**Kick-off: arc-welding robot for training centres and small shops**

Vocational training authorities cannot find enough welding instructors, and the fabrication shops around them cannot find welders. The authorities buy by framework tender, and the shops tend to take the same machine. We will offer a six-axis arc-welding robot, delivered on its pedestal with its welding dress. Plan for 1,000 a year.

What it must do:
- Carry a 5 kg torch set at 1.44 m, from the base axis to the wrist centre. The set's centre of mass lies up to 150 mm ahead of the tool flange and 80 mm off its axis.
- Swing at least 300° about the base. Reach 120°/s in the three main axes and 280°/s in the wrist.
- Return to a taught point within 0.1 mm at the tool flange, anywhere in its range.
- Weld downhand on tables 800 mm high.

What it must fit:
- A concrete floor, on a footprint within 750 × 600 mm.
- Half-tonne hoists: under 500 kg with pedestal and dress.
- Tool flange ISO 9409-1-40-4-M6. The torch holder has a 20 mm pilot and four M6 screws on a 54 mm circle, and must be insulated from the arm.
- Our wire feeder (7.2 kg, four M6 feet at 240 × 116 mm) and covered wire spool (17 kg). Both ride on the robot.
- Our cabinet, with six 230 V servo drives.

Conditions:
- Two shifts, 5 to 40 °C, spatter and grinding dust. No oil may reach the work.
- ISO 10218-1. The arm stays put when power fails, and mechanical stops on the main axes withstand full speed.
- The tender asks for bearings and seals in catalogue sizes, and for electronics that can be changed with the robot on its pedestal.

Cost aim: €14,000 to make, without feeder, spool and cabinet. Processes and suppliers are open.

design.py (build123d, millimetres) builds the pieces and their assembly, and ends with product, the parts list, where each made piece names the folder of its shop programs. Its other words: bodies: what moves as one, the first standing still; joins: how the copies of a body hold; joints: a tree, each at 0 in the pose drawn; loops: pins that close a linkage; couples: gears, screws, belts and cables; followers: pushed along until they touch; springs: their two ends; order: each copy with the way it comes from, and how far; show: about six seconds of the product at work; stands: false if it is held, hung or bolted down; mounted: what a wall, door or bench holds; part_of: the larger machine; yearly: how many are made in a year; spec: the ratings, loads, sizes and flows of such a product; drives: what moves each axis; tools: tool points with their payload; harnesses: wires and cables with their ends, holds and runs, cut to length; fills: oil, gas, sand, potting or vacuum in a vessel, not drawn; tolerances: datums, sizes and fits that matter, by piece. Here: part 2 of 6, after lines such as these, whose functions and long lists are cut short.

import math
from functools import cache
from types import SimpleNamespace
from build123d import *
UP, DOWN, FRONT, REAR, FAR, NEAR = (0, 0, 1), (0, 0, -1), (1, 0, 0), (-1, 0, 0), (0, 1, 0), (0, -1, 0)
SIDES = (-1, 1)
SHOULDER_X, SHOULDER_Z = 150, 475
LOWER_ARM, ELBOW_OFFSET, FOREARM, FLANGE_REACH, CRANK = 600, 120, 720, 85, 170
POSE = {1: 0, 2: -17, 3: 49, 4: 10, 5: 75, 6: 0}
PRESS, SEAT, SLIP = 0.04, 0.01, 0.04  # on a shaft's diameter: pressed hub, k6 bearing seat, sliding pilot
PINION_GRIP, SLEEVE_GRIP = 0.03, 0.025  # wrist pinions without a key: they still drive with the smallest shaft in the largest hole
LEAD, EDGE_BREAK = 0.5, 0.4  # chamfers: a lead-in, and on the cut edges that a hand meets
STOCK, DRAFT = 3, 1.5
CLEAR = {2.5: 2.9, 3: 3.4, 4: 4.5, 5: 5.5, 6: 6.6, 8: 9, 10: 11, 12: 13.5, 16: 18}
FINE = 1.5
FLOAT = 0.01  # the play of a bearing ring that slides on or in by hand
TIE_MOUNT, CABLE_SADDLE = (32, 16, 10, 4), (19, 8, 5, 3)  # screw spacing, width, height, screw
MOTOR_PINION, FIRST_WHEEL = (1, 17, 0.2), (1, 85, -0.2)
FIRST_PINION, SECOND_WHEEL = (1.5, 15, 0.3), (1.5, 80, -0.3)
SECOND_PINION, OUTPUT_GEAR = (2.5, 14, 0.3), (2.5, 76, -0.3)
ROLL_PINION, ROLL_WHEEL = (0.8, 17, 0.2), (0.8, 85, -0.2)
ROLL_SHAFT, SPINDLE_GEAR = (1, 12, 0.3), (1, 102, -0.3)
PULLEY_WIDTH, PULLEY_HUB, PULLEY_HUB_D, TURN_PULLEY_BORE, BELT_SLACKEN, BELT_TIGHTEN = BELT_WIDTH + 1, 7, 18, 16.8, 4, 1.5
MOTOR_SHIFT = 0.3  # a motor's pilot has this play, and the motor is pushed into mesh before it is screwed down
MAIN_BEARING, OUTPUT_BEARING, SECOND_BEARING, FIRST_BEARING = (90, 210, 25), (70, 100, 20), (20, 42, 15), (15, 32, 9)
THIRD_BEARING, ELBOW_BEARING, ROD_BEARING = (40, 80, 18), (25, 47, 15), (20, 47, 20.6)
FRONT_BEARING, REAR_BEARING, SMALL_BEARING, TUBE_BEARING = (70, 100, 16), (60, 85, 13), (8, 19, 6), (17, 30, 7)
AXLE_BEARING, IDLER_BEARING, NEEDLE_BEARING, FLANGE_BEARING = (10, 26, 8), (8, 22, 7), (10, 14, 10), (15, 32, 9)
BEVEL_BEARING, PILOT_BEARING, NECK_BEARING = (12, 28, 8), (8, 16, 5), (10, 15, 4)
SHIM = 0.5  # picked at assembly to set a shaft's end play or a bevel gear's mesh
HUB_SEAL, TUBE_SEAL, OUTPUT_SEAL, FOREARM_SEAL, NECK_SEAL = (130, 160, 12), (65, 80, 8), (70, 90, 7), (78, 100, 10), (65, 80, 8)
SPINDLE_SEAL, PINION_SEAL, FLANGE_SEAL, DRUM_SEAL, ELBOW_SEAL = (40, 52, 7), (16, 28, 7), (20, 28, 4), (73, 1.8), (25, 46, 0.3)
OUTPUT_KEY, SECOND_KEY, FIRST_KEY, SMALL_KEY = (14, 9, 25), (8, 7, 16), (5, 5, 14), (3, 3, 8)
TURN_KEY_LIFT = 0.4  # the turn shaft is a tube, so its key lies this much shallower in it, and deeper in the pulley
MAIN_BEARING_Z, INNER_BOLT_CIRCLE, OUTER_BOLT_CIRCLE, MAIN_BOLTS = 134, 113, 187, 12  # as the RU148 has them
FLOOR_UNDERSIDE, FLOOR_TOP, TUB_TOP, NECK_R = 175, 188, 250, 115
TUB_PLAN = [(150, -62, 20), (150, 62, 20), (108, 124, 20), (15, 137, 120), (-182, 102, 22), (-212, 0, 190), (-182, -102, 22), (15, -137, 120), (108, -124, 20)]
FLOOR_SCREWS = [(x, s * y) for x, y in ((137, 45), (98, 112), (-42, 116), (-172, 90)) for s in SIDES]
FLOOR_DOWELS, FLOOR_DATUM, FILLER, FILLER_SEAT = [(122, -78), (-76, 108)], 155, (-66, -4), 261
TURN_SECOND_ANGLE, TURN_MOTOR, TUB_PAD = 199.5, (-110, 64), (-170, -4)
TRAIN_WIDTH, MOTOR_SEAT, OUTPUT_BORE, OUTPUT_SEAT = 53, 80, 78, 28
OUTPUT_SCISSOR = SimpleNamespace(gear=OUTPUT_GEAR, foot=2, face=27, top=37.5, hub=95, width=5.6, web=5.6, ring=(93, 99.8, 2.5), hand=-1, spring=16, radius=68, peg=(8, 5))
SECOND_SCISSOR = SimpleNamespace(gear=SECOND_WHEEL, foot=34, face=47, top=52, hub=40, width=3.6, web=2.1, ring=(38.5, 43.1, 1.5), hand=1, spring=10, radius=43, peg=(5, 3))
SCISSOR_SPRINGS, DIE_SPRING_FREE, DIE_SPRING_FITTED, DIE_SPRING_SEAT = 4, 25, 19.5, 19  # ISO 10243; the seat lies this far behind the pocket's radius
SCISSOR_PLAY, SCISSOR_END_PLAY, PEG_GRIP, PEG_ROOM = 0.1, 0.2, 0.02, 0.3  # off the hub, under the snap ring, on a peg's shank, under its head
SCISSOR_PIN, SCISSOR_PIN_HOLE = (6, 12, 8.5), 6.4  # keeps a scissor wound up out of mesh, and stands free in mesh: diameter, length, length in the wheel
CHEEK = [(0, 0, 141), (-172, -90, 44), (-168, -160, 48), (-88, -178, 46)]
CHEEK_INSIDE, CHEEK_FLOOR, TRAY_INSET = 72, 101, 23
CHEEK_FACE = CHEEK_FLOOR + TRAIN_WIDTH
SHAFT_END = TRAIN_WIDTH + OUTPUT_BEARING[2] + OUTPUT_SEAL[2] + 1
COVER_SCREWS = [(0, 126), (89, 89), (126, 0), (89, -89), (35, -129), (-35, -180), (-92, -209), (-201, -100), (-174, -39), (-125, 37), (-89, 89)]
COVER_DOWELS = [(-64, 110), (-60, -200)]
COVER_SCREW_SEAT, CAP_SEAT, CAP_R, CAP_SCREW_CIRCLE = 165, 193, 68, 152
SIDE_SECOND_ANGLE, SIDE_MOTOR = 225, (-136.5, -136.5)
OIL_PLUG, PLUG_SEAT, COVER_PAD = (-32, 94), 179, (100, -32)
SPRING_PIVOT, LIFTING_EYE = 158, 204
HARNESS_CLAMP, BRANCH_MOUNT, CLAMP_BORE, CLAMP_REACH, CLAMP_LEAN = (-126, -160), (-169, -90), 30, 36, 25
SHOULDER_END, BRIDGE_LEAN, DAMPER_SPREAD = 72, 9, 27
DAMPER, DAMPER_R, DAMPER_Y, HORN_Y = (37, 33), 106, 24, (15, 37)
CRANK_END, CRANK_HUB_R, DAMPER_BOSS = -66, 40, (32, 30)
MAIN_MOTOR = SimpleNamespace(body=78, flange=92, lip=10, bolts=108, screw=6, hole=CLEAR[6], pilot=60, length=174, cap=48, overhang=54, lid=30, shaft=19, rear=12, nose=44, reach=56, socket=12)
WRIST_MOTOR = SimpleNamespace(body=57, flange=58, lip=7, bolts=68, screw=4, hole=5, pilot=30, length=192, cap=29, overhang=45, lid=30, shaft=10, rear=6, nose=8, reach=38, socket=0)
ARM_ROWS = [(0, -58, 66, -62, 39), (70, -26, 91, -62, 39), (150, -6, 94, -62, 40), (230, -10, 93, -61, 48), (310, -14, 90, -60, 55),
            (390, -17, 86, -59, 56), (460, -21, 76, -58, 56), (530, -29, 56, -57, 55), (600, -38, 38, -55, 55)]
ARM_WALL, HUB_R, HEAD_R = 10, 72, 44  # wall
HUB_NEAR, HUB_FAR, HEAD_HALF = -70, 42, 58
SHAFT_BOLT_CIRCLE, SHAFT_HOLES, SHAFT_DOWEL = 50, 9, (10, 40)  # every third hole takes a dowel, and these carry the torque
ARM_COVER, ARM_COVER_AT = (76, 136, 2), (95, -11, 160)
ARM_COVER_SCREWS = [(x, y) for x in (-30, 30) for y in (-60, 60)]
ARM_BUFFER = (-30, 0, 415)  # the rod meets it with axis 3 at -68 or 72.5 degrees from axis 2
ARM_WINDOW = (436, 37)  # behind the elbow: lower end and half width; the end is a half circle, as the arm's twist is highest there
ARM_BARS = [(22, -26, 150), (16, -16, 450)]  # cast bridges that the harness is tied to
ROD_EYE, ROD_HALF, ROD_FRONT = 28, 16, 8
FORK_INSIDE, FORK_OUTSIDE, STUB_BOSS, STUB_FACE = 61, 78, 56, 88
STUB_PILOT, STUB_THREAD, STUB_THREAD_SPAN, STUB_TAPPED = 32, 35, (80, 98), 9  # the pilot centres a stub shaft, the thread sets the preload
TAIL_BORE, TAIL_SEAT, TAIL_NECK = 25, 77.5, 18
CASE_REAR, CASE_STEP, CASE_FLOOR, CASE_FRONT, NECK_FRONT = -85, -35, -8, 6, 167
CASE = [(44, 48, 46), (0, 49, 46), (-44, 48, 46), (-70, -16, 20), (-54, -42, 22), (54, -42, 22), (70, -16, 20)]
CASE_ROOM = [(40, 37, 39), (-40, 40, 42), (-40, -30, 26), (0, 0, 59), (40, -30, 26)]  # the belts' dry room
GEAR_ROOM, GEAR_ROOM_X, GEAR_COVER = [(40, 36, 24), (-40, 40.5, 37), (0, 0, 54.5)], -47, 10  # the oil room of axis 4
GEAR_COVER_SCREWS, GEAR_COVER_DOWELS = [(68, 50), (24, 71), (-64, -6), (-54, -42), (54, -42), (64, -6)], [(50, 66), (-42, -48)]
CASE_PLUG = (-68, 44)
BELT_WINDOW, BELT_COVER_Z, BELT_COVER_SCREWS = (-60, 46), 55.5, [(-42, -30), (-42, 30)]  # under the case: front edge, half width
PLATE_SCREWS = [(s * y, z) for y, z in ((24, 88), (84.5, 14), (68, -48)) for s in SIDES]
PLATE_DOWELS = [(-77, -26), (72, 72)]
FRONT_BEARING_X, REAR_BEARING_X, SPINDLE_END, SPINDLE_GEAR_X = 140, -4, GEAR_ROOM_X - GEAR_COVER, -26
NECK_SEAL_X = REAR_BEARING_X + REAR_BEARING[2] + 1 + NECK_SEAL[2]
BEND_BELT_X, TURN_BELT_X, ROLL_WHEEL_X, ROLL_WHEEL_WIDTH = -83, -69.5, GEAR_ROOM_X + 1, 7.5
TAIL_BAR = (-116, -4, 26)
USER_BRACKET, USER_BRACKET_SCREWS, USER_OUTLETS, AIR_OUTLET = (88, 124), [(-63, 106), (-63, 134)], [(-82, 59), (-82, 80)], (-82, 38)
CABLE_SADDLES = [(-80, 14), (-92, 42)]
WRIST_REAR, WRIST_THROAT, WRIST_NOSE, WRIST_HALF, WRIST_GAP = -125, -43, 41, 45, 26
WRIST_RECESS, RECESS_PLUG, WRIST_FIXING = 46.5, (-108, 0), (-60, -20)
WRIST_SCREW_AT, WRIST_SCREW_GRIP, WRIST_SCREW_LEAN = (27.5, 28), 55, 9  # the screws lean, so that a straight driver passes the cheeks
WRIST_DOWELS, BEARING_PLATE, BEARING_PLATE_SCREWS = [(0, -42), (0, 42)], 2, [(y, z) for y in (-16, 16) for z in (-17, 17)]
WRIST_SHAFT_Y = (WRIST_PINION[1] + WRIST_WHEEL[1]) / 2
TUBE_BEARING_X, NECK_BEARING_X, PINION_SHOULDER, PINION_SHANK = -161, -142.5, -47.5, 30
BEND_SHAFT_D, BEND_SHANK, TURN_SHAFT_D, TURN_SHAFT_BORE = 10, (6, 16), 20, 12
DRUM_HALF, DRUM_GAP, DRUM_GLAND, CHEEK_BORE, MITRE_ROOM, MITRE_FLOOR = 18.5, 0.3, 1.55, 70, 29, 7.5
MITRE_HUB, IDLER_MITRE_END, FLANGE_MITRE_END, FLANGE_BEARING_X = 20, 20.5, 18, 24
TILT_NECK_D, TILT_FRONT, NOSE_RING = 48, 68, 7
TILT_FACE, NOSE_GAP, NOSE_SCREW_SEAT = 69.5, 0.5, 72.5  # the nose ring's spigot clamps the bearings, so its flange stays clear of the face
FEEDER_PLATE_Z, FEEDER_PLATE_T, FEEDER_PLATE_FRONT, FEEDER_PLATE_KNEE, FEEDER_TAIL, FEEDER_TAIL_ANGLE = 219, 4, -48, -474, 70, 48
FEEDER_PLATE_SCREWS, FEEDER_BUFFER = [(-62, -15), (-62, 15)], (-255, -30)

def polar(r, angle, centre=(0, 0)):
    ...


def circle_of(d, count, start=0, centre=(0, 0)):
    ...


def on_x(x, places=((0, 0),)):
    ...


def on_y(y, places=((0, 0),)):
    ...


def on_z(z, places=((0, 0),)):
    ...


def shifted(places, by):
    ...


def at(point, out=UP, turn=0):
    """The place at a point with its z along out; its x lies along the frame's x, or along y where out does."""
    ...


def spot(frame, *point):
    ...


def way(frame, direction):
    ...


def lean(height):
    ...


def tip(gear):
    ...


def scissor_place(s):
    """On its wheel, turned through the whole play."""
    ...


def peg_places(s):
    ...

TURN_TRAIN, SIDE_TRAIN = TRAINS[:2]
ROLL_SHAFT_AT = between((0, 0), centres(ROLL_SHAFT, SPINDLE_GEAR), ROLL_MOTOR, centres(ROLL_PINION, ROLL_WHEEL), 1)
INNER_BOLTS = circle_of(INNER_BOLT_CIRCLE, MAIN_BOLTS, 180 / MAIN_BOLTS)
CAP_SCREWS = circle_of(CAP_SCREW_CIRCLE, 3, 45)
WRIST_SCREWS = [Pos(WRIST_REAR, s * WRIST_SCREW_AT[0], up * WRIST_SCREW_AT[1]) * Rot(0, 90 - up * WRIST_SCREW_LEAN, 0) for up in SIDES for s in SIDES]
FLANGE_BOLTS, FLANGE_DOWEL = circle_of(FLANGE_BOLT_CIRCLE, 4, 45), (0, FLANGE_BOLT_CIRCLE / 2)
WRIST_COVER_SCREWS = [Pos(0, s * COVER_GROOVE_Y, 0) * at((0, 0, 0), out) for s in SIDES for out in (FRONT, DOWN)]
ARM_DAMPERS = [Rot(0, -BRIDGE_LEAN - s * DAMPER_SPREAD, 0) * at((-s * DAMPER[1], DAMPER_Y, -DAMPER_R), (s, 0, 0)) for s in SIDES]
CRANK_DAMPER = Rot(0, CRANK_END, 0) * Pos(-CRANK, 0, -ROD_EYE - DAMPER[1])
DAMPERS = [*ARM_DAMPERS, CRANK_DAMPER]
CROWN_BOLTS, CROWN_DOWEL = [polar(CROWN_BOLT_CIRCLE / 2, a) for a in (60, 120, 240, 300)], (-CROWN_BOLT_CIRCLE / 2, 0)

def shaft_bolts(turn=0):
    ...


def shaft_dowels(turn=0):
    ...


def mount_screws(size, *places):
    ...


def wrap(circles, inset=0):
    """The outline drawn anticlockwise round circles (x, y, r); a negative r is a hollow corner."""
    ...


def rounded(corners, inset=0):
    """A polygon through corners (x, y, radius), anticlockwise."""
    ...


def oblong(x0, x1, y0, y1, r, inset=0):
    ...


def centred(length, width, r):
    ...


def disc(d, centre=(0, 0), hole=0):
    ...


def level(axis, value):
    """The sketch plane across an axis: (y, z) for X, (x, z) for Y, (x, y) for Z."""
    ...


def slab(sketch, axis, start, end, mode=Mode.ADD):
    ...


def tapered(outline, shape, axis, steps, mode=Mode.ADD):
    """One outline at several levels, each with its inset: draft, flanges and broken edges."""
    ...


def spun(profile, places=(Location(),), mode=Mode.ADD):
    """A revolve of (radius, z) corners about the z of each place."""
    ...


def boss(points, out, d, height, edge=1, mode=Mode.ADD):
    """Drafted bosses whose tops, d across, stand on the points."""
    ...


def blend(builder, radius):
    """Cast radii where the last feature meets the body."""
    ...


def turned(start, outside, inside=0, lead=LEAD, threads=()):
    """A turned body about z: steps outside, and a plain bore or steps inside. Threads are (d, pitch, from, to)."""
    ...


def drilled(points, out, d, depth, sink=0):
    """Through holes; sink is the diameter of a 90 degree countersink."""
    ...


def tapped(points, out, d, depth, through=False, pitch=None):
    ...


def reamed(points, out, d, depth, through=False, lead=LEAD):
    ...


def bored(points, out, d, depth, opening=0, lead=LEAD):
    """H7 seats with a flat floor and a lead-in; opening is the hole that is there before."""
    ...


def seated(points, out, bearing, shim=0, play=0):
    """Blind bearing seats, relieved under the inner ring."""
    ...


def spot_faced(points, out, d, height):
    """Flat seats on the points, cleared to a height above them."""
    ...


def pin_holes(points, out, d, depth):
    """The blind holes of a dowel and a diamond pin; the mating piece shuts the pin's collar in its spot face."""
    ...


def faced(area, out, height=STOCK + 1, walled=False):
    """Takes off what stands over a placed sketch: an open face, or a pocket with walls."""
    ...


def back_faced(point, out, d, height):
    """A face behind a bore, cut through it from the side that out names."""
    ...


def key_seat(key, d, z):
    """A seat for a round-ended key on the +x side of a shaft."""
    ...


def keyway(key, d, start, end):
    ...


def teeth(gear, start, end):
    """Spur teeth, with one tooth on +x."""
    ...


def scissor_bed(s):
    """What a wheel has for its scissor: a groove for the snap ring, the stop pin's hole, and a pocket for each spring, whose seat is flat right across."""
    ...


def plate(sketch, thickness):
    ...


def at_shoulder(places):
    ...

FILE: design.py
@cache
def housing_skin():
    saddle = [(-34, -126, 14), (106, -126, 20), (148, -62, 20), (148, 62, 20), (106, 126, 20), (-34, 126, 14)]
    saddle_top = [(-20, -122, 14), (166, -132, 20), (192, -62, 20), (192, 62, 20), (166, 132, 20), (-20, 122, 14)]
    lug = at_shoulder([(-50, 112, 0), (50, 112, 0), (33, 165, 40), (30, 232, 4), (-30, 232, 4), (-33, 165, 40)])
    with BuildPart() as skin:
        loft([level("Z", FLOOR_TOP + 8) * rounded(saddle, 4), level("Z", 322) * rounded(saddle_top)], ruled=True)
        slab(rounded([(-60, TUB_TOP - 5, 0), (145, TUB_TOP - 5, 20), (168, 300, 0), (220, 300, 0), (220, 340, 0), (-60, 340, 0)]), "Y", -CHEEK_INSIDE - 6, CHEEK_INSIDE + 6, Mode.SUBTRACT)
        tapered(rounded, TUB_PLAN, "Z", [(FLOOR_TOP - STOCK, 0), (TUB_TOP - 8, 1.5), (TUB_TOP - 2, 4), (TUB_TOP, 10)])
        motor_pad = shifted([(-49, -49, 12), (49, -49, 12), (49, 47, 11), (-49, 47, 11)], TURN_MOTOR)
        tapered(rounded, motor_pad, "Z", [(TUB_TOP - 24, 7), (TUB_TOP - 6, 0), (FLOOR_TOP + MOTOR_SEAT - 1, 1)])
        for places, d in (([TURN_MOTOR], 70), (circle_of(MAIN_MOTOR.bolts, 4, 45, TURN_MOTOR), 13)):
            boss(on_z(FLOOR_TOP + MOTOR_SEAT + STOCK, places), UP, d, 5, 0.5)
        boss(on_z(TUB_TOP + 14, [TURN_TRAIN.second_at]), UP, 58, 16, 4)
        blend(skin, 4)
        boss(on_z(TUB_TOP + 8, [TURN_TRAIN.first_at]), UP, 48, 10, 3)
        blend(skin, 4)
        boss(on_z(TUB_TOP + 8), UP, 86, 10, 3)
        blend(skin, 4)
        boss(on_z(FILLER_SEAT + STOCK, [FILLER]), UP, 28, 18)
        boss(on_z(TUB_TOP + 2.5, [TUB_PAD]), UP, 20, 4)
        for s in SIDES:
            steps = [(CHEEK_INSIDE, 20), (CHEEK_INSIDE + 2, 15), (CHEEK_INSIDE + 8, 13), (126, 11.5), (137, 0.5), (CHEEK_FACE + STOCK, 0)]
            tapered(wrap, at_shoulder(CHEEK), "Y", [(s * y, inset) for y, inset in steps])
            slab(rounded(lug), "Y", s * (CHEEK_FACE - 8), s * (CHEEK_FACE + STOCK))
            blend(skin, 4)
            boss(on_y(s * 134, at_shoulder([(0, SPRING_PIVOT)])), (0, -s, 0), 38, 14, 2)
            slab(Pos(SHOULDER_X, SHOULDER_Z) * oblong(-17, 17, 122, SPRING_PIVOT, 3), "Y", s * 135, s * 150)  # rib under the spring's pivot
        bridge = [(x, z, 3) for seat, flank in zip(ARM_DAMPERS, ((-26, 19), (-19, 26))) for x, _, z in (spot(seat, 0, across, 0) for across in flank)]
        root = [(CHEEK_INSIDE - 7, 0), (CHEEK_INSIDE - 2.5, -1), (CHEEK_INSIDE + 0.5, -3.5), (CHEEK_INSIDE + 9, -3.5)]
        tapered(rounded, at_shoulder(bridge), "Y", [(-y, inset) for y, inset in root[::-1]] + root)  # carries the dampers of axis 2
        boss([spot(Pos(SHOULDER_X, 0, SHOULDER_Z) * CRANK_DAMPER, 0, 0, 0)], way(CRANK_DAMPER, UP), *DAMPER_BOSS)  # carries the crank's damper
    return skin.part


def cored_seat(point, into, bearing):
    """A stud on a core, which leaves only the stock in a blind bearing seat."""
    depth = bearing[2] - STOCK
    boss([tuple(Vector(point) + Vector(into) * depth)], into, bearing[1] - 2 * STOCK, depth + 1, 2)


@cache
def tray_room(s):
    """The oil room in one cheek"""
    with BuildPart() as room:
        tapered(wrap, at_shoulder(CHEEK), "Y", [(s * (CHEEK_INSIDE + 10), TRAY_INSET + 4), (s * (CHEEK_INSIDE + 14), TRAY_INSET + 0.5), (s * 165, TRAY_INSET - 1)])
        for place, d in (((0, 0), 118), (SIDE_TRAIN.second_at, 58), (SIDE_TRAIN.first_at, 46)):
            boss(on_y(s * CHEEK_FLOOR, at_shoulder([place])), (0, s, 0), d, 22, 2, Mode.SUBTRACT)
        for place, bearing in (((0, 0), OUTPUT_BEARING), (SIDE_TRAIN.second_at, SECOND_BEARING), (SIDE_TRAIN.first_at, FIRST_BEARING)):
            cored_seat(*on_y(s * CHEEK_FLOOR, at_shoulder([place])), (0, -s, 0), bearing)
        slab(disc(OUTPUT_SEAL[1] - 2 * STOCK, (SHOULDER_X, SHOULDER_Z)), "Y", s * 60, s * 110)
    return room.part


@cache
def tub_room():
    """The oil room of axis 1"""
    roof = FLOOR_TOP + TRAIN_WIDTH
    with BuildPart() as room:
        for place, d in (((0, 0), 212), (TURN_TRAIN.second_at, 128), (TURN_TRAIN.first_at, 94), (TURN_MOTOR, 64)):
            boss(on_z(roof, [place]), UP, d, 65, 1)
        for place, bearing in ((TURN_TRAIN.second_at, SECOND_BEARING), (TURN_TRAIN.first_at, FIRST_BEARING)):
            cored_seat((*place, roof), UP, bearing)
        for place, d in (((0, 0), TUBE_SEAL[0] - 7), (TURN_MOTOR, MAIN_MOTOR.pilot - 5)):
            slab(disc(d, place), "Z", roof - 1, TUB_TOP + 25)
    return room.part


@cache
def cast_gear_housing():
    with BuildPart() as part:
        add(housing_skin())
        add([tray_room(-1), tray_room(1), tub_room()], mode=Mode.SUBTRACT)
    return part.part


def make_gear_housing():
    roof, seat = FLOOR_TOP + TRAIN_WIDTH, FLOOR_TOP + MOTOR_SEAT
    with BuildPart() as part:
        add(cast_gear_housing())
        faced(level("Z", FLOOR_TOP) * rounded(TUB_PLAN, -2), DOWN)
        bored(on_z(roof), DOWN, TUBE_SEAL[0], 14, 55)
        seated(on_z(roof, [TURN_TRAIN.second_at]), DOWN, SECOND_BEARING, SHIM)
        seated(on_z(roof, [TURN_TRAIN.first_at]), DOWN, FIRST_BEARING, SHIM, FLOAT)
        bored(on_z(roof, [TURN_MOTOR]), DOWN, MAIN_MOTOR.pilot + MOTOR_SHIFT, seat - roof + STOCK + 0.5, 54, lead=0)
        tapped(on_z(FLOOR_TOP, FLOOR_SCREWS), DOWN, 8, 15)
        pin_holes(on_z(FLOOR_TOP, FLOOR_DOWELS), DOWN, 8, 12)
        for s in SIDES:
            out = (0, s, 0)

            def side(y, *places):
                return on_y(s * y, at_shoulder(places))

            faced(level("Y", s * CHEEK_FACE) * wrap(at_shoulder([CHEEK[0], (0, 205, 45), *CHEEK[1:]]), -2), out)
            bored(side(CHEEK_FLOOR, (0, 0)), out, *OUTPUT_BEARING[1:], 82)
            bored(side(CHEEK_FLOOR - OUTPUT_BEARING[2], (0, 0)), out, OUTPUT_SEAL[1], 10, 82)
            seated(side(CHEEK_FLOOR, SIDE_TRAIN.second_at), out, SECOND_BEARING)
            seated(side(CHEEK_FLOOR, SIDE_TRAIN.first_at), out, FIRST_BEARING)
            tapped(side(CHEEK_FACE, *COVER_SCREWS), out, 8, 12)
            pin_holes(side(CHEEK_FACE, *COVER_DOWELS), out, 8, 12)
            reamed(side(CHEEK_FACE, (0, SPRING_PIVOT)), out, 20, 21, through=True)
            drilled(side(CHEEK_FACE, (0, LIFTING_EYE)), out, 32, 9)
            if s < 0:  # stud and screws go in with thread sealant
                tapped(side(CHEEK_INSIDE + 10, HARNESS_CLAMP), out, 8, 10, through=True)
                tapped(side(CHEEK_INSIDE + 10, *mount_screws(TIE_MOUNT, BRANCH_MOUNT)), out, TIE_MOUNT[3], 10, through=True)
        for damper in DAMPERS:
            tapped([spot(Pos(SHOULDER_X, 0, SHOULDER_Z) * damper, 0, 0, 0)], way(damper, UP), 8, 12)
        faced(level("Z", seat) * disc(72, TURN_MOTOR), UP, walled=True)
        spot_faced(on_z(seat, circle_of(MAIN_MOTOR.bolts, 4, 45, TURN_MOTOR)), UP, 16, STOCK)
        tapped(on_z(seat, circle_of(MAIN_MOTOR.bolts, 4, 45, TURN_MOTOR)), UP, 6, 12)
        spot_faced(on_z(FILLER_SEAT, [FILLER]), UP, 30, STOCK + 1)
        tapped(on_z(FILLER_SEAT, [FILLER]), UP, 16, FILLER_SEAT - roof, through=True, pitch=FINE)
    return part.part


@cache
def cover_skin(s):
    out = (0, s, 0)
    with BuildPart() as skin:
        tapered(wrap, CHEEK, "Y", [(s * y, inset) for y, inset in ((CHEEK_FACE - STOCK, 0), (166, 0.5), (171, 4), (178, 22), (183, 40))])
        spun([(0, 168), (136, 168), (122, 178), (104, 185), (76, 190), (74.5, CAP_SEAT + STOCK), (0, CAP_SEAT + STOCK)], [at((0, 0, 0), out)])
        boss(on_y(s * (CAP_SEAT + STOCK), CAP_SCREWS), out, 17, 12)
        boss(on_y(s * (CAP_SEAT - 2), [SIDE_TRAIN.second_at]), out, 65, 16, 3)
        boss(on_y(s * (CAP_SEAT - 0.5), [SIDE_TRAIN.second_at]), out, 36, 3)
        boss(on_y(s * 189.5, [COVER_PAD]), out, 40, 16, 2)
        tapered(rounded, [(*p, 14) for p in circle_of(134, 4, 0, SIDE_MOTOR)], "Y", [(s * 164, 0), (s * 184, 0.6)])
    return skin.part


@cache
def cast_side_cover(s):
    with BuildPart() as part:
        add(cover_skin(s))
        spun([(0, 145), (47.5, 145), (46.5, 171), (43, 171), (42, 200), (0, 200)], [at((0, 0, 0), (0, s, 0))], Mode.SUBTRACT)
        for hollow in ([(-88, 22, 22), (-148, -62, 18), (-92, -24, 22)], [(60, -62, 20), (-22, -84, 20), (-34, -130, 18)], [(84, 12, 20), (52, 68, 20)]):
            tapered(wrap, hollow, "Y", [(s * 145, 0), (s * 166, 1.5), (s * 170, 5)], Mode.SUBTRACT)
    return part.part


def side_cover(s):
    out, inward, seat = (0, s, 0), (0, -s, 0), s * (CHEEK_FLOOR + MOTOR_SEAT)
    with BuildPart() as part:
        add(cast_side_cover(s))
        faced(level("Y", s * CHEEK_FACE) * wrap(CHEEK, -2), inward)
        bored(on_y(s * CHEEK_FACE), inward, OUTPUT_BEARING[1], OUTPUT_BEARING[2] + SHIM, 82)
        seated(on_y(s * CHEEK_FACE, [SIDE_TRAIN.second_at]), inward, SECOND_BEARING, SHIM)
        seated(on_y(s * CHEEK_FACE, [SIDE_TRAIN.first_at]), inward, FIRST_BEARING, SHIM, FLOAT)
        bored(on_y(s * CHEEK_FACE, [SIDE_MOTOR]), inward, MAIN_MOTOR.pilot + MOTOR_SHIFT, 31)
        reamed(on_y(s * CHEEK_FACE, COVER_DOWELS), inward, 8, 26, through=True)
        drilled(on_y(s * CHEEK_FACE, COVER_SCREWS), inward, CLEAR[8], 14)
        tapped(on_y(s * CHEEK_FACE, [OIL_PLUG]), inward, 16, 33, through=True, pitch=FINE)
        faced(level("Y", s * CAP_SEAT) * disc(176), out)
        bored(on_y(s * CAP_SEAT), out, OUTPUT_SEAL[1], CAP_SEAT - CHEEK_FACE - OUTPUT_BEARING[2], 82)
        faced(level("Y", seat) * rounded([(*p, 11) for p in circle_of(136, 4, 0, SIDE_MOTOR)]), out, 11, walled=True)
        spot_faced(on_y(s * (COVER_SCREW_SEAT + 6), COVER_SCREWS), out, 24, 13)
        spot_faced(on_y(s * COVER_SCREW_SEAT, COVER_SCREWS), out, 15, 6)
        spot_faced(on_y(s * PLUG_SEAT, [OIL_PLUG]), out, 32, 11)
        tapped(on_y(s * CAP_SEAT, CAP_SCREWS), out, 5, 10)
        tapped(on_y(seat, circle_of(MAIN_MOTOR.bolts, 4, 0, SIDE_MOTOR)), out, 6, 12)
    return part.part


def make_near_cover():
    return side_cover(-1)


def make_far_cover():
    return side_cover(1)


def arm_section(z, back, front, near, far, inset):
    """A box section whose back and front lean away from the parting at y = 0."""
    corners = [(back + lean(near), near, 20), (front - lean(near), near, 20), (front, 0, 0), (front - lean(far), far, 20), (back + lean(far), far, 20), (back, 0, 0)]
    return level("Z", z) * rounded(corners, inset)


def tie_bridge(span):
    """A cast strap with two slots for a cable tie."""
    with BuildPart() as bridge:
        slab(centred(28, 8, 3), "X", -span / 2, span / 2)
        for s in SIDES:
            slab(Pos(s * 11, 0) * centred(8, 12, 2), "Z", -5, 5, Mode.SUBTRACT)
    return bridge.part


def barrel(centre, r, near, far, edge=3, mode=Mode.ADD):
    """A boss along y with draft from the parting at y = 0."""
    a, b = r - lean(near), r - lean(far)
    spun([(0, near), (a - edge, near), (a, near + edge), (r, 0), (b, far - edge), (b - edge, far), (0, far)], [at((centre[0], 0, centre[1]), FAR, 90)], mode)


def horn(s):
    """Stands out from the far hub, with a face that meets its damper squarely"""
    face, end = BRIDGE_LEAN - 90 + s * (DAMPER_SPREAD + SHOULDER_END), DAMPER_R + 20
    corners = [(*polar(back, face + 90 * s, polar(r, face)), radius) for r, back, radius in ((52, -22, 5), (82, 0, 10), (end, 0, 5), (end, 22, 5), (34, 52, 5))]
    with BuildPart() as part:
        tapered(rounded, corners[::s], "Y", [(y, lean(y) - lean(DAMPER_Y)) for y in HORN_Y])
    return part.part


@cache
def arm_skin():
    with BuildPart() as skin:
        loft([arm_section(*row, 0) for row in ARM_ROWS])
        barrel((0, 0), HUB_R, HUB_NEAR - STOCK, HUB_FAR + STOCK)
        blend(skin, 4)
        barrel((0, LOWER_ARM), HEAD_R, -HEAD_HALF - STOCK, HEAD_HALF + STOCK)
        blend(skin, 4)
        x, y, z = ARM_COVER_AT
        slab(oblong(y - 39, y + 39, z - 70, z + 70, 8), "X", x - 14, x + STOCK)
        blend(skin, 4)
        boss([(ARM_BUFFER[0] - 2, *ARM_BUFFER[1:])], REAR, 26, 18)
        blend(skin, 2.5)
        add([horn(s) for s in SIDES])
    return skin.part


@cache
def arm_room():
    """The cable way, open round the shoulder and behind the elbow"""
    foot, half = ARM_WINDOW
    with BuildPart() as window:
        slab(rounded([(-70, foot - 1, 0), (0, foot - 1, 8), (0, 570, 0), (22, 570, 0), (22, 610, 10), (40, 660, 0), (-70, 660, 0)]), "Y", -HEAD_HALF, HEAD_HALF)
        slab(wrap([(0, foot + half, half), (0, 660, half)]), "X", -80, 50, Mode.INTERSECT)
    with BuildPart() as room:
        loft([arm_section(*row, ARM_WALL) for row in ARM_ROWS])
        for start, end in ((-80, -48), (13, 60)):
            slab(disc(2 * HUB_R - 8), "Y", start, end, Mode.SUBTRACT)
        for s in SIDES:
            slab(disc(2 * HEAD_R, (0, LOWER_ARM)), "Y", s * 38, s * 70, Mode.SUBTRACT)
        slab(rounded([(0, 22, 0), (-20, 49, 0), (-100, 62, 0), (-100, -100, 0), (100, -100, 0), (100, -62, 0), (40, -8, 10), (40, 22, 0)]), "Y", -48, 13)
        slab(oblong(-100, -36, -80, 85, 4), "Y", -48, 15)  # room for the rod
        add(window.part)
        x, y, z = ARM_COVER_AT
        slab(oblong(y - 23, y + 23, z - 52, z + 52, 12), "X", x - 25, x + 10)
        add([at(bar, FRONT) * tie_bridge(180) for bar in ARM_BARS] + [horn(1)], mode=Mode.SUBTRACT)
    return room.part


@cache
def cast_lower_arm():
    with BuildPart() as part:
        add(arm_skin())
        add(arm_room(), mode=Mode.SUBTRACT)
    return part.part

def make_lower_arm():
    x, y, z = ARM_COVER_AT
    with BuildPart() as part:
        add(cast_lower_arm())
        for s, hub in zip(SIDES, (HUB_NEAR, HUB_FAR)):
            faced(level("Y", hub) * disc(2 * HUB_R + 2), (0, s, 0))
            faced(level("Y", s * HEAD_HALF) * disc(2 * HEAD_R + 2, (0, LOWER_ARM)), (0, s, 0))
            seated(on_y(s * HEAD_HALF, [(0, LOWER_ARM)]), (0, s, 0), ELBOW_BEARING)
        reamed(on_y(HUB_NEAR, shaft_dowels(POSE[2])), NEAR, SHAFT_DOWEL[0], 23, through=True)
        tapped(on_y(HUB_NEAR, shaft_bolts(POSE[2])), NEAR, 10, 23, through=True)
        bored(on_y(HUB_FAR), FAR, THIRD_BEARING[1], THIRD_BEARING[2] + SHIM)  # the outer ring floats
        faced(level("Y", HUB_FAR - THIRD_BEARING[2] - 2) * disc(66), FAR, 2, walled=True)
        faced(level("X", x) * oblong(y - 41, y + 41, z - 72, z + 72, 8), FRONT, walled=True)
        tapped(on_x(x, shifted(ARM_COVER_SCREWS, (y, z))), FRONT, 4, 8)
        spot_faced([ARM_BUFFER], REAR, 28, STOCK)
        tapped([ARM_BUFFER], REAR, 8, 11)
    return part.part


@cache
def cast_crank():
    with BuildPart() as part:
        tapered(wrap, [(0, 0, CRANK_HUB_R), (-CRANK, 0, 27)], "Y", [(HUB_FAR + 4, 3), (HUB_FAR + 7, 0.6), (68, 0)])
        boss(on_y(-HUB_NEAR + STOCK), FAR, 76, 6)
        boss(on_y(HUB_FAR - THIRD_BEARING[2] - STOCK), NEAR, 50, 27)
        boss(on_y(HUB_FAR + 1.5), NEAR, 66, 4)
        boss(on_y(ROD_HALF + 2 - STOCK, [(-CRANK, 0)]), NEAR, 44, 35)
        blend(part, 4)
    return part.part


def make_crank():
    with BuildPart() as part:
        add(cast_crank())
        faced(level("Y", -HUB_NEAR) * disc(80), FAR)
        reamed(on_y(-HUB_NEAR, shaft_dowels(POSE[3])), FAR, SHAFT_DOWEL[0], 19)
        tapped(on_y(-HUB_NEAR, shaft_bolts(POSE[3])), FAR, 10, 20.5)
        faced(level("Y", ROD_HALF + 2) * disc(48, (-CRANK, 0)), NEAR)
        faced(level("Y", HUB_FAR - THIRD_BEARING[2]) * disc(54), NEAR)
        faced(level("Y", HUB_FAR) * disc(84, hole=THIRD_BEARING[0] + SEAT), NEAR, THIRD_BEARING[2], walled=True)
        reamed(on_y(ROD_HALF + 2, [(-CRANK, 0)]), NEAR, 22, 53, through=True)
    return part.part


@cache
def cast_rod():
    outline = [(0, 0, ROD_EYE), (ROD_FRONT + 20, 40, -20), (ROD_FRONT + 20, LOWER_ARM - 40, -20), (0, LOWER_ARM, ROD_EYE)]
    panel = [((ROD_FRONT - ROD_EYE) / 2, z, 12) for z in (48, LOWER_ARM - 48)]
    with BuildPart() as part:
        tapered(wrap, outline, "Y", [(-12, 2), (-10, 0.4), (0, 0), (10, 0.4), (12, 2)])
        for s in SIDES:
            tapered(wrap, panel, "Y", [(s * 7, 3), (s * 13, 0)], Mode.SUBTRACT)
            boss(on_y(s * (ROD_HALF + 2), [(0, 0), (0, LOWER_ARM)]), (0, s, 0), 2 * ROD_EYE - 2, 10)
    return part.part


def make_rod():
    eyes = [(0, 0), (0, LOWER_ARM)]
    with BuildPart() as part:
        add(cast_rod())
        for s in SIDES[::-1]:
            for eye in eyes:
                faced(level("Y", s * ROD_HALF) * disc(2 * ROD_EYE, eye), (0, s, 0))
        drilled(on_y(-ROD_HALF, eyes), NEAR, 40, 2 * ROD_HALF)
        bored(on_y(-ROD_HALF, eyes), NEAR, ROD_BEARING[1], ROD_HALF + ROD_BEARING[2] / 2)
    return part.part


def at_case(places):
    return shifted(places, (0, ELBOW_OFFSET))


def case_step(outline, rear, front, edge):
    """A length of the gear case, whose faces have draft from the parting at y = 0."""
    with BuildPart() as step:
        tapered(wrap, at_case(outline), "X", [(rear - 1, 0), (front - edge, 0), (front + 1, edge + 1)])
        slab(rounded([(rear + 1, -100, 0), (front - 1, -100, 0), (front + 1, 0, 0), (front - 1, 100, 0), (rear + 1, 100, 0), (rear - 1, 0, 0)]), "Z", 0, 240, Mode.INTERSECT)
    return step.part


@cache
def elbow_skin():
    cheek = [(-CRANK, 0, 29), (-80, -30, 28), (0, 0, 62), (112, 72, 8), (100, 90, 6), (-76, 90, 6), (-110, 74, -22), (-180, 40, 10)]
    axis, nose, pad = [at((0, 0, ELBOW_OFFSET), FRONT, 270)], NECK_FRONT + STOCK, FEEDER_PLATE_Z + STOCK
    with BuildPart() as skin:
        add(case_step(CASE, CASE_REAR - STOCK, CASE_STEP, 3))
        add(case_step([(41, 43, 45), (0, 44, 45), (-32, 34, 53), (-44, -32, 31), (44, -32, 31)], CASE_STEP - 4, CASE_FRONT, 4))
        spun([(0, 0), (66, 0), (61, 136), (68, 140), (68, nose), (0, nose)], axis)
        blend(skin, 2.5)
        slab(rounded([(-70, 78, 6), (0, 76, 0), (70, 78, 6), (70, 143, 6), (0, 145, 0), (-70, 143, 6)]), "X", 0, nose)  # flat flanks of the neck
        loft([level("X", x) * wrap(at_case([(y, z, 6), (0, z + 1, 6), (-y, z, 6), (0, 30, 6)])) for x, y, z in ((0, 39, 52), (142, 36, 48))], ruled=True)  # ribs along the neck
        slab(oblong(CASE_REAR - STOCK, CASE_STEP - 1, -FORK_INSIDE - 1, FORK_INSIDE + 1, 0), "Z", BELT_COVER_Z, 62)  # pad for the belt cover
        for s in SIDES:
            tapered(wrap, cheek, "Y", [(s * FORK_INSIDE, 0), (s * (FORK_OUTSIDE - 4), 0.4), (s * (FORK_OUTSIDE - 1), 3)])
            boss(on_y(s * (FORK_OUTSIDE + 1)), (0, s, 0), 68, 5)
            boss(on_y(s * (STUB_FACE + 2)), (0, s, 0), STUB_BOSS, 13)
            blend(skin, 3)
            boss(on_y(s * (FORK_OUTSIDE + 2), [(-CRANK, 0)]), (0, s, 0), 40, 5)
            tapered(wrap, [(-134, 24, 4), (-82, 29, 4)], "Y", [(s * 70, 1), (s * FORK_OUTSIDE, 0)], Mode.SUBTRACT)  # slot beside the cable saddles
        slab(oblong(-76, -46, -34, 34, 8), "Z", 205, pad)  # pad for the feeder plate
        blend(skin, 4)
        slab(rounded([(-40, pad - 0.8, 0), (0, pad, 0), (40, pad - 0.8, 0), (0, 240, 0)]), "X", -80, -40, Mode.SUBTRACT)
        add(at(TAIL_BAR, UP, 90) * tie_bridge(2 * FORK_INSIDE + 16))
        slab(rounded([(nose - 1.5, -75, 0), (200, -75, 0), (200, 75, 0), (nose - 1.5, 75, 0), (nose, 0, 0)]), "Z", 0, 240, Mode.SUBTRACT)  # draft on the neck's face
    return skin.part


@cache
def elbow_room():
    """The belts' room with its window, the oil room and the bore of the neck"""
    with BuildPart() as room:
        tapered(wrap, at_case(CASE_ROOM), "X", [(CASE_REAR - 10, -1), (GEAR_ROOM_X - STOCK, -0.4)])
        slab(oblong(CASE_REAR - 10, BELT_WINDOW[0], -BELT_WINDOW[1], BELT_WINDOW[1], 4), "Z", BELT_COVER_Z, 70)
        tapered(wrap, at_case(GEAR_ROOM), "X", [(GEAR_ROOM_X - STOCK, 0), (CASE_FLOOR - 1.5, 0.6), (CASE_FLOOR, 2)])
        spun([(0, -20), (37, -20), (37, NECK_SEAL_X + 5), (52, NECK_SEAL_X + 15), (50, 122), (44, 130), (44, 180), (0, 180)], [at((0, 0, ELBOW_OFFSET), FRONT)])
    return room.part


@cache
def cast_elbow_housing():
    with BuildPart() as part:
        add(elbow_skin())
        add(elbow_room(), mode=Mode.SUBTRACT)
    return part.part


def make_elbow_housing():
    axis = at_case([(0, 0)])
    with BuildPart() as part:
        add(cast_elbow_housing())
        for s in SIDES:
            out = (0, s, 0)
            faced(level("Y", s * STUB_FACE) * disc(STUB_BOSS + 4), out, walled=True)
            spot_faced(on_y(s * TAIL_SEAT, [(-CRANK, 0)]), out, 42, STOCK)
            tapped(on_y(s * STUB_FACE), out, STUB_THREAD, STUB_TAPPED, pitch=FINE)
            bored(on_y(s * STUB_FACE), out, STUB_PILOT, STUB_FACE - FORK_INSIDE + 1, lead=0)  # the second pilot is clocked true to the first
        drilled(on_y(-TAIL_SEAT, [(-CRANK, 0)]), NEAR, TAIL_BORE - 1, TAIL_SEAT - FORK_INSIDE, sink=TAIL_BORE + 2 * LEAD)
        reamed(on_y(TAIL_SEAT, [(-CRANK, 0)]), FAR, TAIL_BORE, 2 * TAIL_SEAT, through=True)  # both cheeks in line
        tapped(on_y(1 - FORK_OUTSIDE, mount_screws(CABLE_SADDLE, *CABLE_SADDLES)), NEAR, CABLE_SADDLE[3], 8)
        faced(level("X", NECK_FRONT) * disc(170, axis[0]), FRONT)
        bored(on_x(NECK_FRONT, axis), FRONT, FRONT_BEARING[1], NECK_FRONT - FRONT_BEARING_X + SHIM, 86)
        tapped(on_x(NECK_FRONT, USER_BRACKET_SCREWS), FRONT, 5, 12)
        faced(level("X", CASE_REAR) * oblong(-100, 100, 53, 224, 11), REAR, 20, walled=True)
        faced(level("X", GEAR_ROOM_X) * wrap(at_case(CASE_ROOM)), REAR, walled=True)
        bored(on_x(CASE_FLOOR, axis), REAR, REAR_BEARING[1], REAR_BEARING_X + REAR_BEARING[2] - CASE_FLOOR, 72)
        bored(on_x(REAR_BEARING_X + REAR_BEARING[2], axis), REAR, NECK_SEAL[1], NECK_SEAL[2] + 1, 72)
        seated(on_x(CASE_FLOOR, at_case([ROLL_SHAFT_AT])), REAR, SMALL_BEARING)
        tapped(on_x(GEAR_ROOM_X, at_case(GEAR_COVER_SCREWS)), REAR, 4, 8)
        pin_holes(on_x(GEAR_ROOM_X, at_case(GEAR_COVER_DOWELS)), REAR, 5, 7)
        tapped(on_x(CASE_REAR, at_case(PLATE_SCREWS)), REAR, 5, 11)
        pin_holes(on_x(CASE_REAR, at_case(PLATE_DOWELS)), REAR, 5, 8)
        faced(level("Z", FEEDER_PLATE_Z) * oblong(-78, -44, -36, 36, 2), UP)
        tapped(on_z(FEEDER_PLATE_Z, FEEDER_PLATE_SCREWS), UP, 8, 21, through=True)
        tapped(on_z(BELT_COVER_Z, BELT_COVER_SCREWS), DOWN, 4, 7)
        tapped(on_x(CASE_FRONT, at_case([CASE_PLUG])), FRONT, 10, CASE_FRONT - CASE_FLOOR, through=True, pitch=1)
    return part.part


@cache
def wrist_skin():
    with BuildPart() as skin:
        rows = [(WRIST_REAR - STOCK, 51, 51, 50.5), (-95, 50.5, 50.5, 48), (-62, 48, 46, 34), (-30, 45, 39.5, 16), (0, 44, 39, 10)]  # x, half width, half height, corner
        loft([level("X", x) * centred(2 * y, 2 * z, r) for x, y, z, r in rows])
        rim = [(WRIST_NOSE, WRIST_GAP - 1), (WRIST_NOSE - 0.4, 41), (39.5, 44), (36, WRIST_HALF + STOCK), (0, WRIST_HALF + STOCK)]
        spun([(r, -y) for r, y in rim[::-1]] + rim, [at((0, 0, 0), FAR)])
        blend(skin, 4)
        for s in SIDES:
            tapered(rounded, [(-116, -11, 5), (-66, -11, 5), (-66, 11, 5), (-116, 11, 5)], "Y", [(s * WRIST_RECESS, 2), (s * 54, 0)], Mode.SUBTRACT)  # side recesses
            spun([(0, 0), (32.5, 0), (CHEEK_BORE / 2 - STOCK, WRIST_GAP), (32.7, 50), (0, 50)], [at((0, 0, 0), (0, s, 0))], Mode.SUBTRACT)
            boss(on_z(s * 55, [(-116, 0)]), (0, 0, s), 14, 8, 2)  # calibration pads
            blend(skin, 2.5)
            for up in SIDES:
                scallop = [(x, up * z, r) for x, z, r in ((-68, 28.5, 5), (-52, 28.5, 20), (-28, 44, 3), (-28, 60, 3), (-68, 60, 3))][::up]
                tapered(rounded, scallop, "Y", [(s * 20, 2), (s * 22, 0), (s * 52, -0.8)], Mode.SUBTRACT)  # bares a screw's head
    return skin.part


@cache
def cast_wrist_housing():
    throat = [(WRIST_THROAT, -28, 6), (-62, -60, 0), (60, -60, 0), (60, 60, 0), (-62, 60, 0), (WRIST_THROAT, 28, 6)]
    with BuildPart() as fork:
        slab(rounded(throat), "Y", -WRIST_GAP, WRIST_GAP)
        for s in SIDES:  # the cheeks reach in to the drum of the tilt body
            slab(wrap([(0, 0, WRIST_NOSE - 0.5), (-48, 0, 12)]), "Y", s * (DRUM_HALF - 1.5), s * WRIST_GAP, Mode.SUBTRACT)
    with BuildPart() as part:
        add(wrist_skin())
        add(fork.part, mode=Mode.SUBTRACT)
        for s in SIDES:
            slab(oblong(-15, 15, s * 23 - 10, s * 23 + 10, 6), "X", -90, WRIST_THROAT + 4, Mode.SUBTRACT)  # cored out
    return part.part


def make_wrist_housing():
    """Each cheek is a grease room for one crown and its pinion, shut by the drum of the tilt body and by a cover."""
    shafts = [(s * WRIST_SHAFT_Y, 0) for s in SIDES]
    with BuildPart() as part:
        add(cast_wrist_housing())
        for s in SIDES:
            out = (0, s, 0)
            faced(level("Y", s * WRIST_HALF) * disc(80), out, walled=True)
            bored(on_y(s * WRIST_HALF), out, CHEEK_BORE, WRIST_HALF - DRUM_HALF + 2, CHEEK_BORE - 2 * STOCK)
            back_faced((0, s * (DRUM_HALF + DRUM_GAP), 0), out, 2 * WRIST_NOSE + 3, 4)
            tapped(on_y(s * WRIST_RECESS, [RECESS_PLUG]), out, 6, 4.5, through=True)  # grease port of the shaft's bearings
            spot_faced(on_y(s * WRIST_HALF, [WRIST_FIXING]), out, 9, 4)
            tapped(on_y(s * WRIST_HALF, [WRIST_FIXING]), out, 5, 7)  # for a clip of the torch's cable
        for place in WRIST_COVER_SCREWS:
            tapped([spot(place, 0, 0, WRIST_NOSE)], way(place, UP), 3, WRIST_NOSE - CHEEK_BORE / 2 + 0.5, through=True)
        faced(level("X", WRIST_REAR) * disc(108), REAR)
        bored(on_x(WRIST_REAR, shafts), REAR, BEVEL_BEARING[1], PINION_SHOULDER - WRIST_REAR)
        drilled(on_x(PINION_SHOULDER, shafts), REAR, 15.5, 14)
        spot_faced(on_x(PINION_SHOULDER + 1, shafts), REAR, 22, 1)
        seated(on_x(WRIST_REAR), REAR, PILOT_BEARING)
        reamed(on_x(WRIST_REAR, WRIST_DOWELS), REAR, 5, 9)
        tapped(on_x(WRIST_REAR, BEARING_PLATE_SCREWS), REAR, 3, 7)
        for place in WRIST_SCREWS:
            seat, out = spot(place, 0, 0, WRIST_SCREW_GRIP), way(place, UP)
            spot_faced([seat], out, 10, 60)
            drilled([seat], out, CLEAR[5], 24)
            drilled([spot(place, 0, 0, -1)], way(place, DOWN), CLEAR[5], WRIST_SCREW_GRIP - 21)
    return part.part


@cache
def cast_tilt_body():
    with BuildPart() as part:
        barrel((0, 0), WRIST_NOSE, -DRUM_HALF - 2.5, DRUM_HALF + 2.5, 1)
        spun([(0, 20), (18, 20), (TILT_NECK_D / 2, 38), (TILT_NECK_D / 2, TILT_FACE + 2), (0, TILT_FACE + 2)], [at((0, 0, 0), FRONT, 90)])
    return part.part


def make_tilt_body():
    """A closed drum that fills the fork, with a sealing ring in each face."""
    ring, gland = DRUM_SEAL[0], DRUM_GLAND - DRUM_GAP
    with BuildPart() as part:
        add(cast_tilt_body())
        for s in SIDES:
            faced(level("Y", s * DRUM_HALF) * disc(2 * WRIST_NOSE + 3), (0, s, 0), 6, walled=True)
            faced(level("Y", s * (DRUM_HALF - gland)) * disc(ring + 4.8, hole=ring - 0.2), (0, s, 0), gland, walled=True)
        reamed(on_y(DRUM_HALF), FAR, AXLE_BEARING[0] - 0.02, DRUM_HALF + MITRE_FLOOR, through=True)
        reamed(on_y(DRUM_HALF, [CROWN_DOWEL]), FAR, 5, 11.5)
        tapped(on_y(DRUM_HALF, CROWN_BOLTS), FAR, 4, 8)
        spot_faced(on_y(-MITRE_FLOOR), NEAR, MITRE_ROOM, DRUM_HALF - MITRE_FLOOR)
        faced(level("X", TILT_FACE) * disc(TILT_NECK_D + 2), FRONT)
        spot_faced(on_x(MITRE_FLOOR), FRONT, MITRE_ROOM - 0.5, TILT_FACE - MITRE_FLOOR)
        bored(on_x(TILT_FACE), FRONT, FLANGE_BEARING[1], TILT_FACE - FLANGE_BEARING_X)
        tapped(on_x(TILT_FACE, FLANGE_BOLTS), FRONT, 2.5, 8.5)
    return part.part


# ---------------------------------------------------------------- gears and shafts

def make_fixed_gear():
    s, foot = OUTPUT_SCISSOR, MAIN_BEARING_Z + MAIN_BEARING[2] - FLOOR_TOP
    with BuildPart() as part:
        turned(foot - 6, [(MAIN_BEARING[0] + SEAT / 2, foot), (HUB_SEAL[0], s.foot), (tip(OUTPUT_GEAR), s.face), (s.hub - SCISSOR_PLAY, s.top)], [(70, s.top - TUBE_SEAL[2]), (TUBE_SEAL[1], s.top)])
        tapped(on_z(foot, INNER_BOLTS), DOWN, 8, 18)
        scissor_bed(s)
        teeth(OUTPUT_GEAR, s.foot, s.face)
    return part.part


def make_output_gear():
    s = OUTPUT_SCISSOR
    with BuildPart() as part:
        turned(s.foot, [(tip(OUTPUT_GEAR), s.face), (s.hub - SCISSOR_PLAY, s.top)], [(OUTPUT_BORE + 12, 3), (OUTPUT_BORE, s.top)])
        keyway(OUTPUT_KEY, OUTPUT_BORE, 3, s.top)
        scissor_bed(s)
        teeth(OUTPUT_GEAR, s.foot, s.face)
    return part.part


def scissor(s):
    """A pin spanner winds it up by two of its holes, and the stop pin is driven through the one that then lies over the wheel's."""
    bore, pegs = s.hub - 2, [spot(scissor_place(s).inverse() * place, 0, 0, 0) for place in peg_places(s)]
    with BuildPart() as part:
        plate(disc(tip(s.gear), hole=bore), s.width)
        bored(on_z(0), DOWN, s.hub, s.width, bore)
        reamed(pegs, DOWN, s.peg[0], s.width, through=True, lead=0.3)
        drilled(on_z(0, circle_of(2 * s.radius, SCISSOR_SPRINGS)), DOWN, SCISSOR_PIN_HOLE, s.width)
        if s.web < s.width:
            spot_faced(on_z(s.web), UP, s.hub + 10, s.width - s.web)
        teeth(s.gear, 0, s.width)
    return part.part


def make_output_scissor():
    return scissor(OUTPUT_SCISSOR)


def make_second_scissor():
    return scissor(SECOND_SCISSOR)


def scissor_peg(s):
    """Pressed into the scissor up to its head, whose flat seats a spring; the pocket's floor shuts it in."""
    shank, flat = s.peg
    with BuildPart() as part:
        turned(-s.spring, [(s.spring, 0), (shank + PEG_GRIP, s.width - 0.1)], lead=0.3)
        faced(level("X", flat) * oblong(-s.spring / 2, s.spring / 2, -s.spring, 0, 0), FRONT, s.spring / 2 - flat)
    return part.part


def make_output_peg():
    return scissor_peg(OUTPUT_SCISSOR)


def make_second_peg():
    return scissor_peg(SECOND_SCISSOR)


def make_output_shaft():
    inner, outer, journal, held = -HUB_NEAR - CHEEK_FLOOR, SHAFT_END, OUTPUT_BEARING[0] + SEAT, 24
    with BuildPart() as part:
        turned(inner, [(journal, 0), (79, 1), (OUTPUT_BORE + 5, 3), (OUTPUT_BORE + 1.5 * PRESS, 4 + OUTPUT_SEAT), (OUTPUT_BORE - 0.4, TRAIN_WIDTH), (journal, outer)], 18)
        for z, out in ((inner, DOWN), (outer, UP)):
            drilled(on_z(z, shaft_bolts()), out, CLEAR[10], (outer - inner) / 2 + 1)
        reamed(on_z(inner, shaft_dowels()), DOWN, SHAFT_DOWEL[0], held, through=True)
        spot_faced(on_z(inner + held, shaft_dowels()), UP, 12, outer - inner - held)  # the dowels are driven in through these
        key_seat(OUTPUT_KEY, OUTPUT_BORE, 3.5 + OUTPUT_SEAT / 2)
    return part.part


def make_second_shaft():
    d, _, width = SECOND_BEARING
    with BuildPart() as part:
        turned(1 - width, [(d + SEAT, 0), (26, 2), (tip(SECOND_PINION), SECOND_SCISSOR.foot), (25 + PRESS, TRAIN_WIDTH), (d + SEAT, TRAIN_WIDTH + width - 1)])
        key_seat(SECOND_KEY, 25, 43)
        teeth(SECOND_PINION, 2, SECOND_SCISSOR.foot)
    return part.part


def make_second_wheel():
    s = SECOND_SCISSOR
    with BuildPart() as part:
        turned(s.foot, [(tip(SECOND_WHEEL), s.face), (s.hub - SCISSOR_PLAY, s.top)], 25)
        keyway(SECOND_KEY, 25, s.foot, s.top)
        scissor_bed(s)
        teeth(SECOND_WHEEL, s.foot, s.face)
    return part.part


def make_first_shaft():
    d, _, width = FIRST_BEARING
    with BuildPart() as part:
        turned(1 - width, [(d + SEAT, 0), (17 + PRESS, 20), (19, 34), (tip(FIRST_PINION), 51), (19, TRAIN_WIDTH), (d + SEAT, TRAIN_WIDTH + width - 1)])
        key_seat(FIRST_KEY, 17, 11)
        teeth(FIRST_PINION, 34, 51)
    return part.part


def make_first_wheel():
    with BuildPart() as part:
        turned(2, [(30, 10), (tip(FIRST_WHEEL), 20)], 17)
        keyway(FIRST_KEY, 17, 2, 20)
        teeth(FIRST_WHEEL, 10, 20)
    return part.part


def make_motor_pinion():
    """Goes cold into the warmed socket of the motor's shaft, so that no pressing force reaches the motor's bearings."""
    with BuildPart() as part:
        turned(8 - MOTOR_SEAT, [(tip(MOTOR_PINION), 24 - MOTOR_SEAT), (MAIN_MOTOR.socket + PRESS, 48 - MOTOR_SEAT)])
        teeth(MOTOR_PINION, 8 - MOTOR_SEAT, 24 - MOTOR_SEAT)
    return part.part


def make_central_tube():
    with BuildPart() as part:
        turned(MAIN_BEARING_Z + 10, [(TUBE_SEAL[0], FLOOR_TOP + TRAIN_WIDTH - 2), (TUBE_SEAL[0] + 2 * PRESS, FLOOR_TOP + TRAIN_WIDTH + 14)], 58)
    return part.part


def make_roll_pinion():
    start, end = GEAR_ROOM_X - 0.5, ROLL_WHEEL_X + ROLL_WHEEL_WIDTH + 0.5
    with BuildPart() as part:
        turned(start - 11, [(WRIST_MOTOR.shaft, start), (tip(ROLL_PINION), end)], lead=0.3)
        teeth(ROLL_PINION, start, end)
    return part.part


def make_pinion_sleeve():
    """Shrunk warm onto the motor's shaft and the roll pinion; runs in the gear cover's seal."""
    with BuildPart() as part:
        turned(CASE_REAR + 5, [(PINION_SEAL[0], GEAR_ROOM_X - 0.5)], WRIST_MOTOR.shaft - SLEEVE_GRIP, lead=0.3)
    return part.part


def make_roll_wheel():
    with BuildPart() as part:
        turned(ROLL_WHEEL_X, [(tip(ROLL_WHEEL), ROLL_WHEEL_X + ROLL_WHEEL_WIDTH), (18, SPINDLE_GEAR_X - 2)], 10, lead=0.3)
        keyway(SMALL_KEY, 10, ROLL_WHEEL_X, SPINDLE_GEAR_X - 2)
        teeth(ROLL_WHEEL, ROLL_WHEEL_X, ROLL_WHEEL_X + ROLL_WHEEL_WIDTH)
    return part.part


def make_roll_shaft():
    """Its wheel and rear bearing are pressed on at the bench; its front journal (g6) slides into the seated bearing."""
    journal = SMALL_BEARING[0]
    with BuildPart() as part:
        turned(GEAR_ROOM_X - 5, [(journal + SEAT / 2, GEAR_ROOM_X), (10 + PRESS / 2, SPINDLE_GEAR_X - 2), (tip(ROLL_SHAFT), CASE_FLOOR - 1), (10, CASE_FLOOR), (journal - FLOAT, CASE_FLOOR + 5)], lead=0.3)
        key_seat(SMALL_KEY, 10, ROLL_WHEEL_X + 7)
        teeth(ROLL_SHAFT, SPINDLE_GEAR_X - 2, CASE_FLOOR - 1)
    return part.part


def make_spindle_gear():
    with BuildPart() as part:
        turned(SPINDLE_GEAR_X, [(tip(SPINDLE_GEAR), CASE_FLOOR - 2), (67, REAR_BEARING_X)], 56)
        keyway(SECOND_KEY, 56, SPINDLE_GEAR_X, REAR_BEARING_X)
        teeth(SPINDLE_GEAR, SPINDLE_GEAR_X, CASE_FLOOR - 2)
    return part.part

def make_turn_shaft():
    (bore, _, width), front = TUBE_BEARING, FOREARM + TUBE_BEARING_X
    with BuildPart() as part:
        turned(TURN_BELT_X - 1, [(TURN_PULLEY_BORE, SPINDLE_END - 1.5), (bore + SEAT, SPINDLE_END + width), (TURN_SHAFT_D, front), (bore + SEAT, front + width),
                                 (NECK_BEARING[1] + PINION_GRIP, FOREARM + NECK_BEARING_X)], TURN_SHAFT_BORE, lead=0.3)
        key_seat(SMALL_KEY, TURN_PULLEY_BORE + 2 * TURN_KEY_LIFT, TURN_BELT_X + PULLEY_WIDTH / 2)
    return part.part


def make_bend_shaft():
    end = FOREARM + NECK_BEARING_X - 1
    with BuildPart() as part:
        turned(CASE_REAR - 5, [(SMALL_BEARING[0] + SEAT / 2, CASE_REAR), (BEND_SHAFT_D, end)], lead=0.3)
        reamed(on_z(end), UP, BEND_SHANK[0], BEND_SHANK[1] + 1, lead=0.3)
        key_seat(SMALL_KEY, BEND_SHAFT_D, BEND_BELT_X + PULLEY_WIDTH / 2)
    return part.part
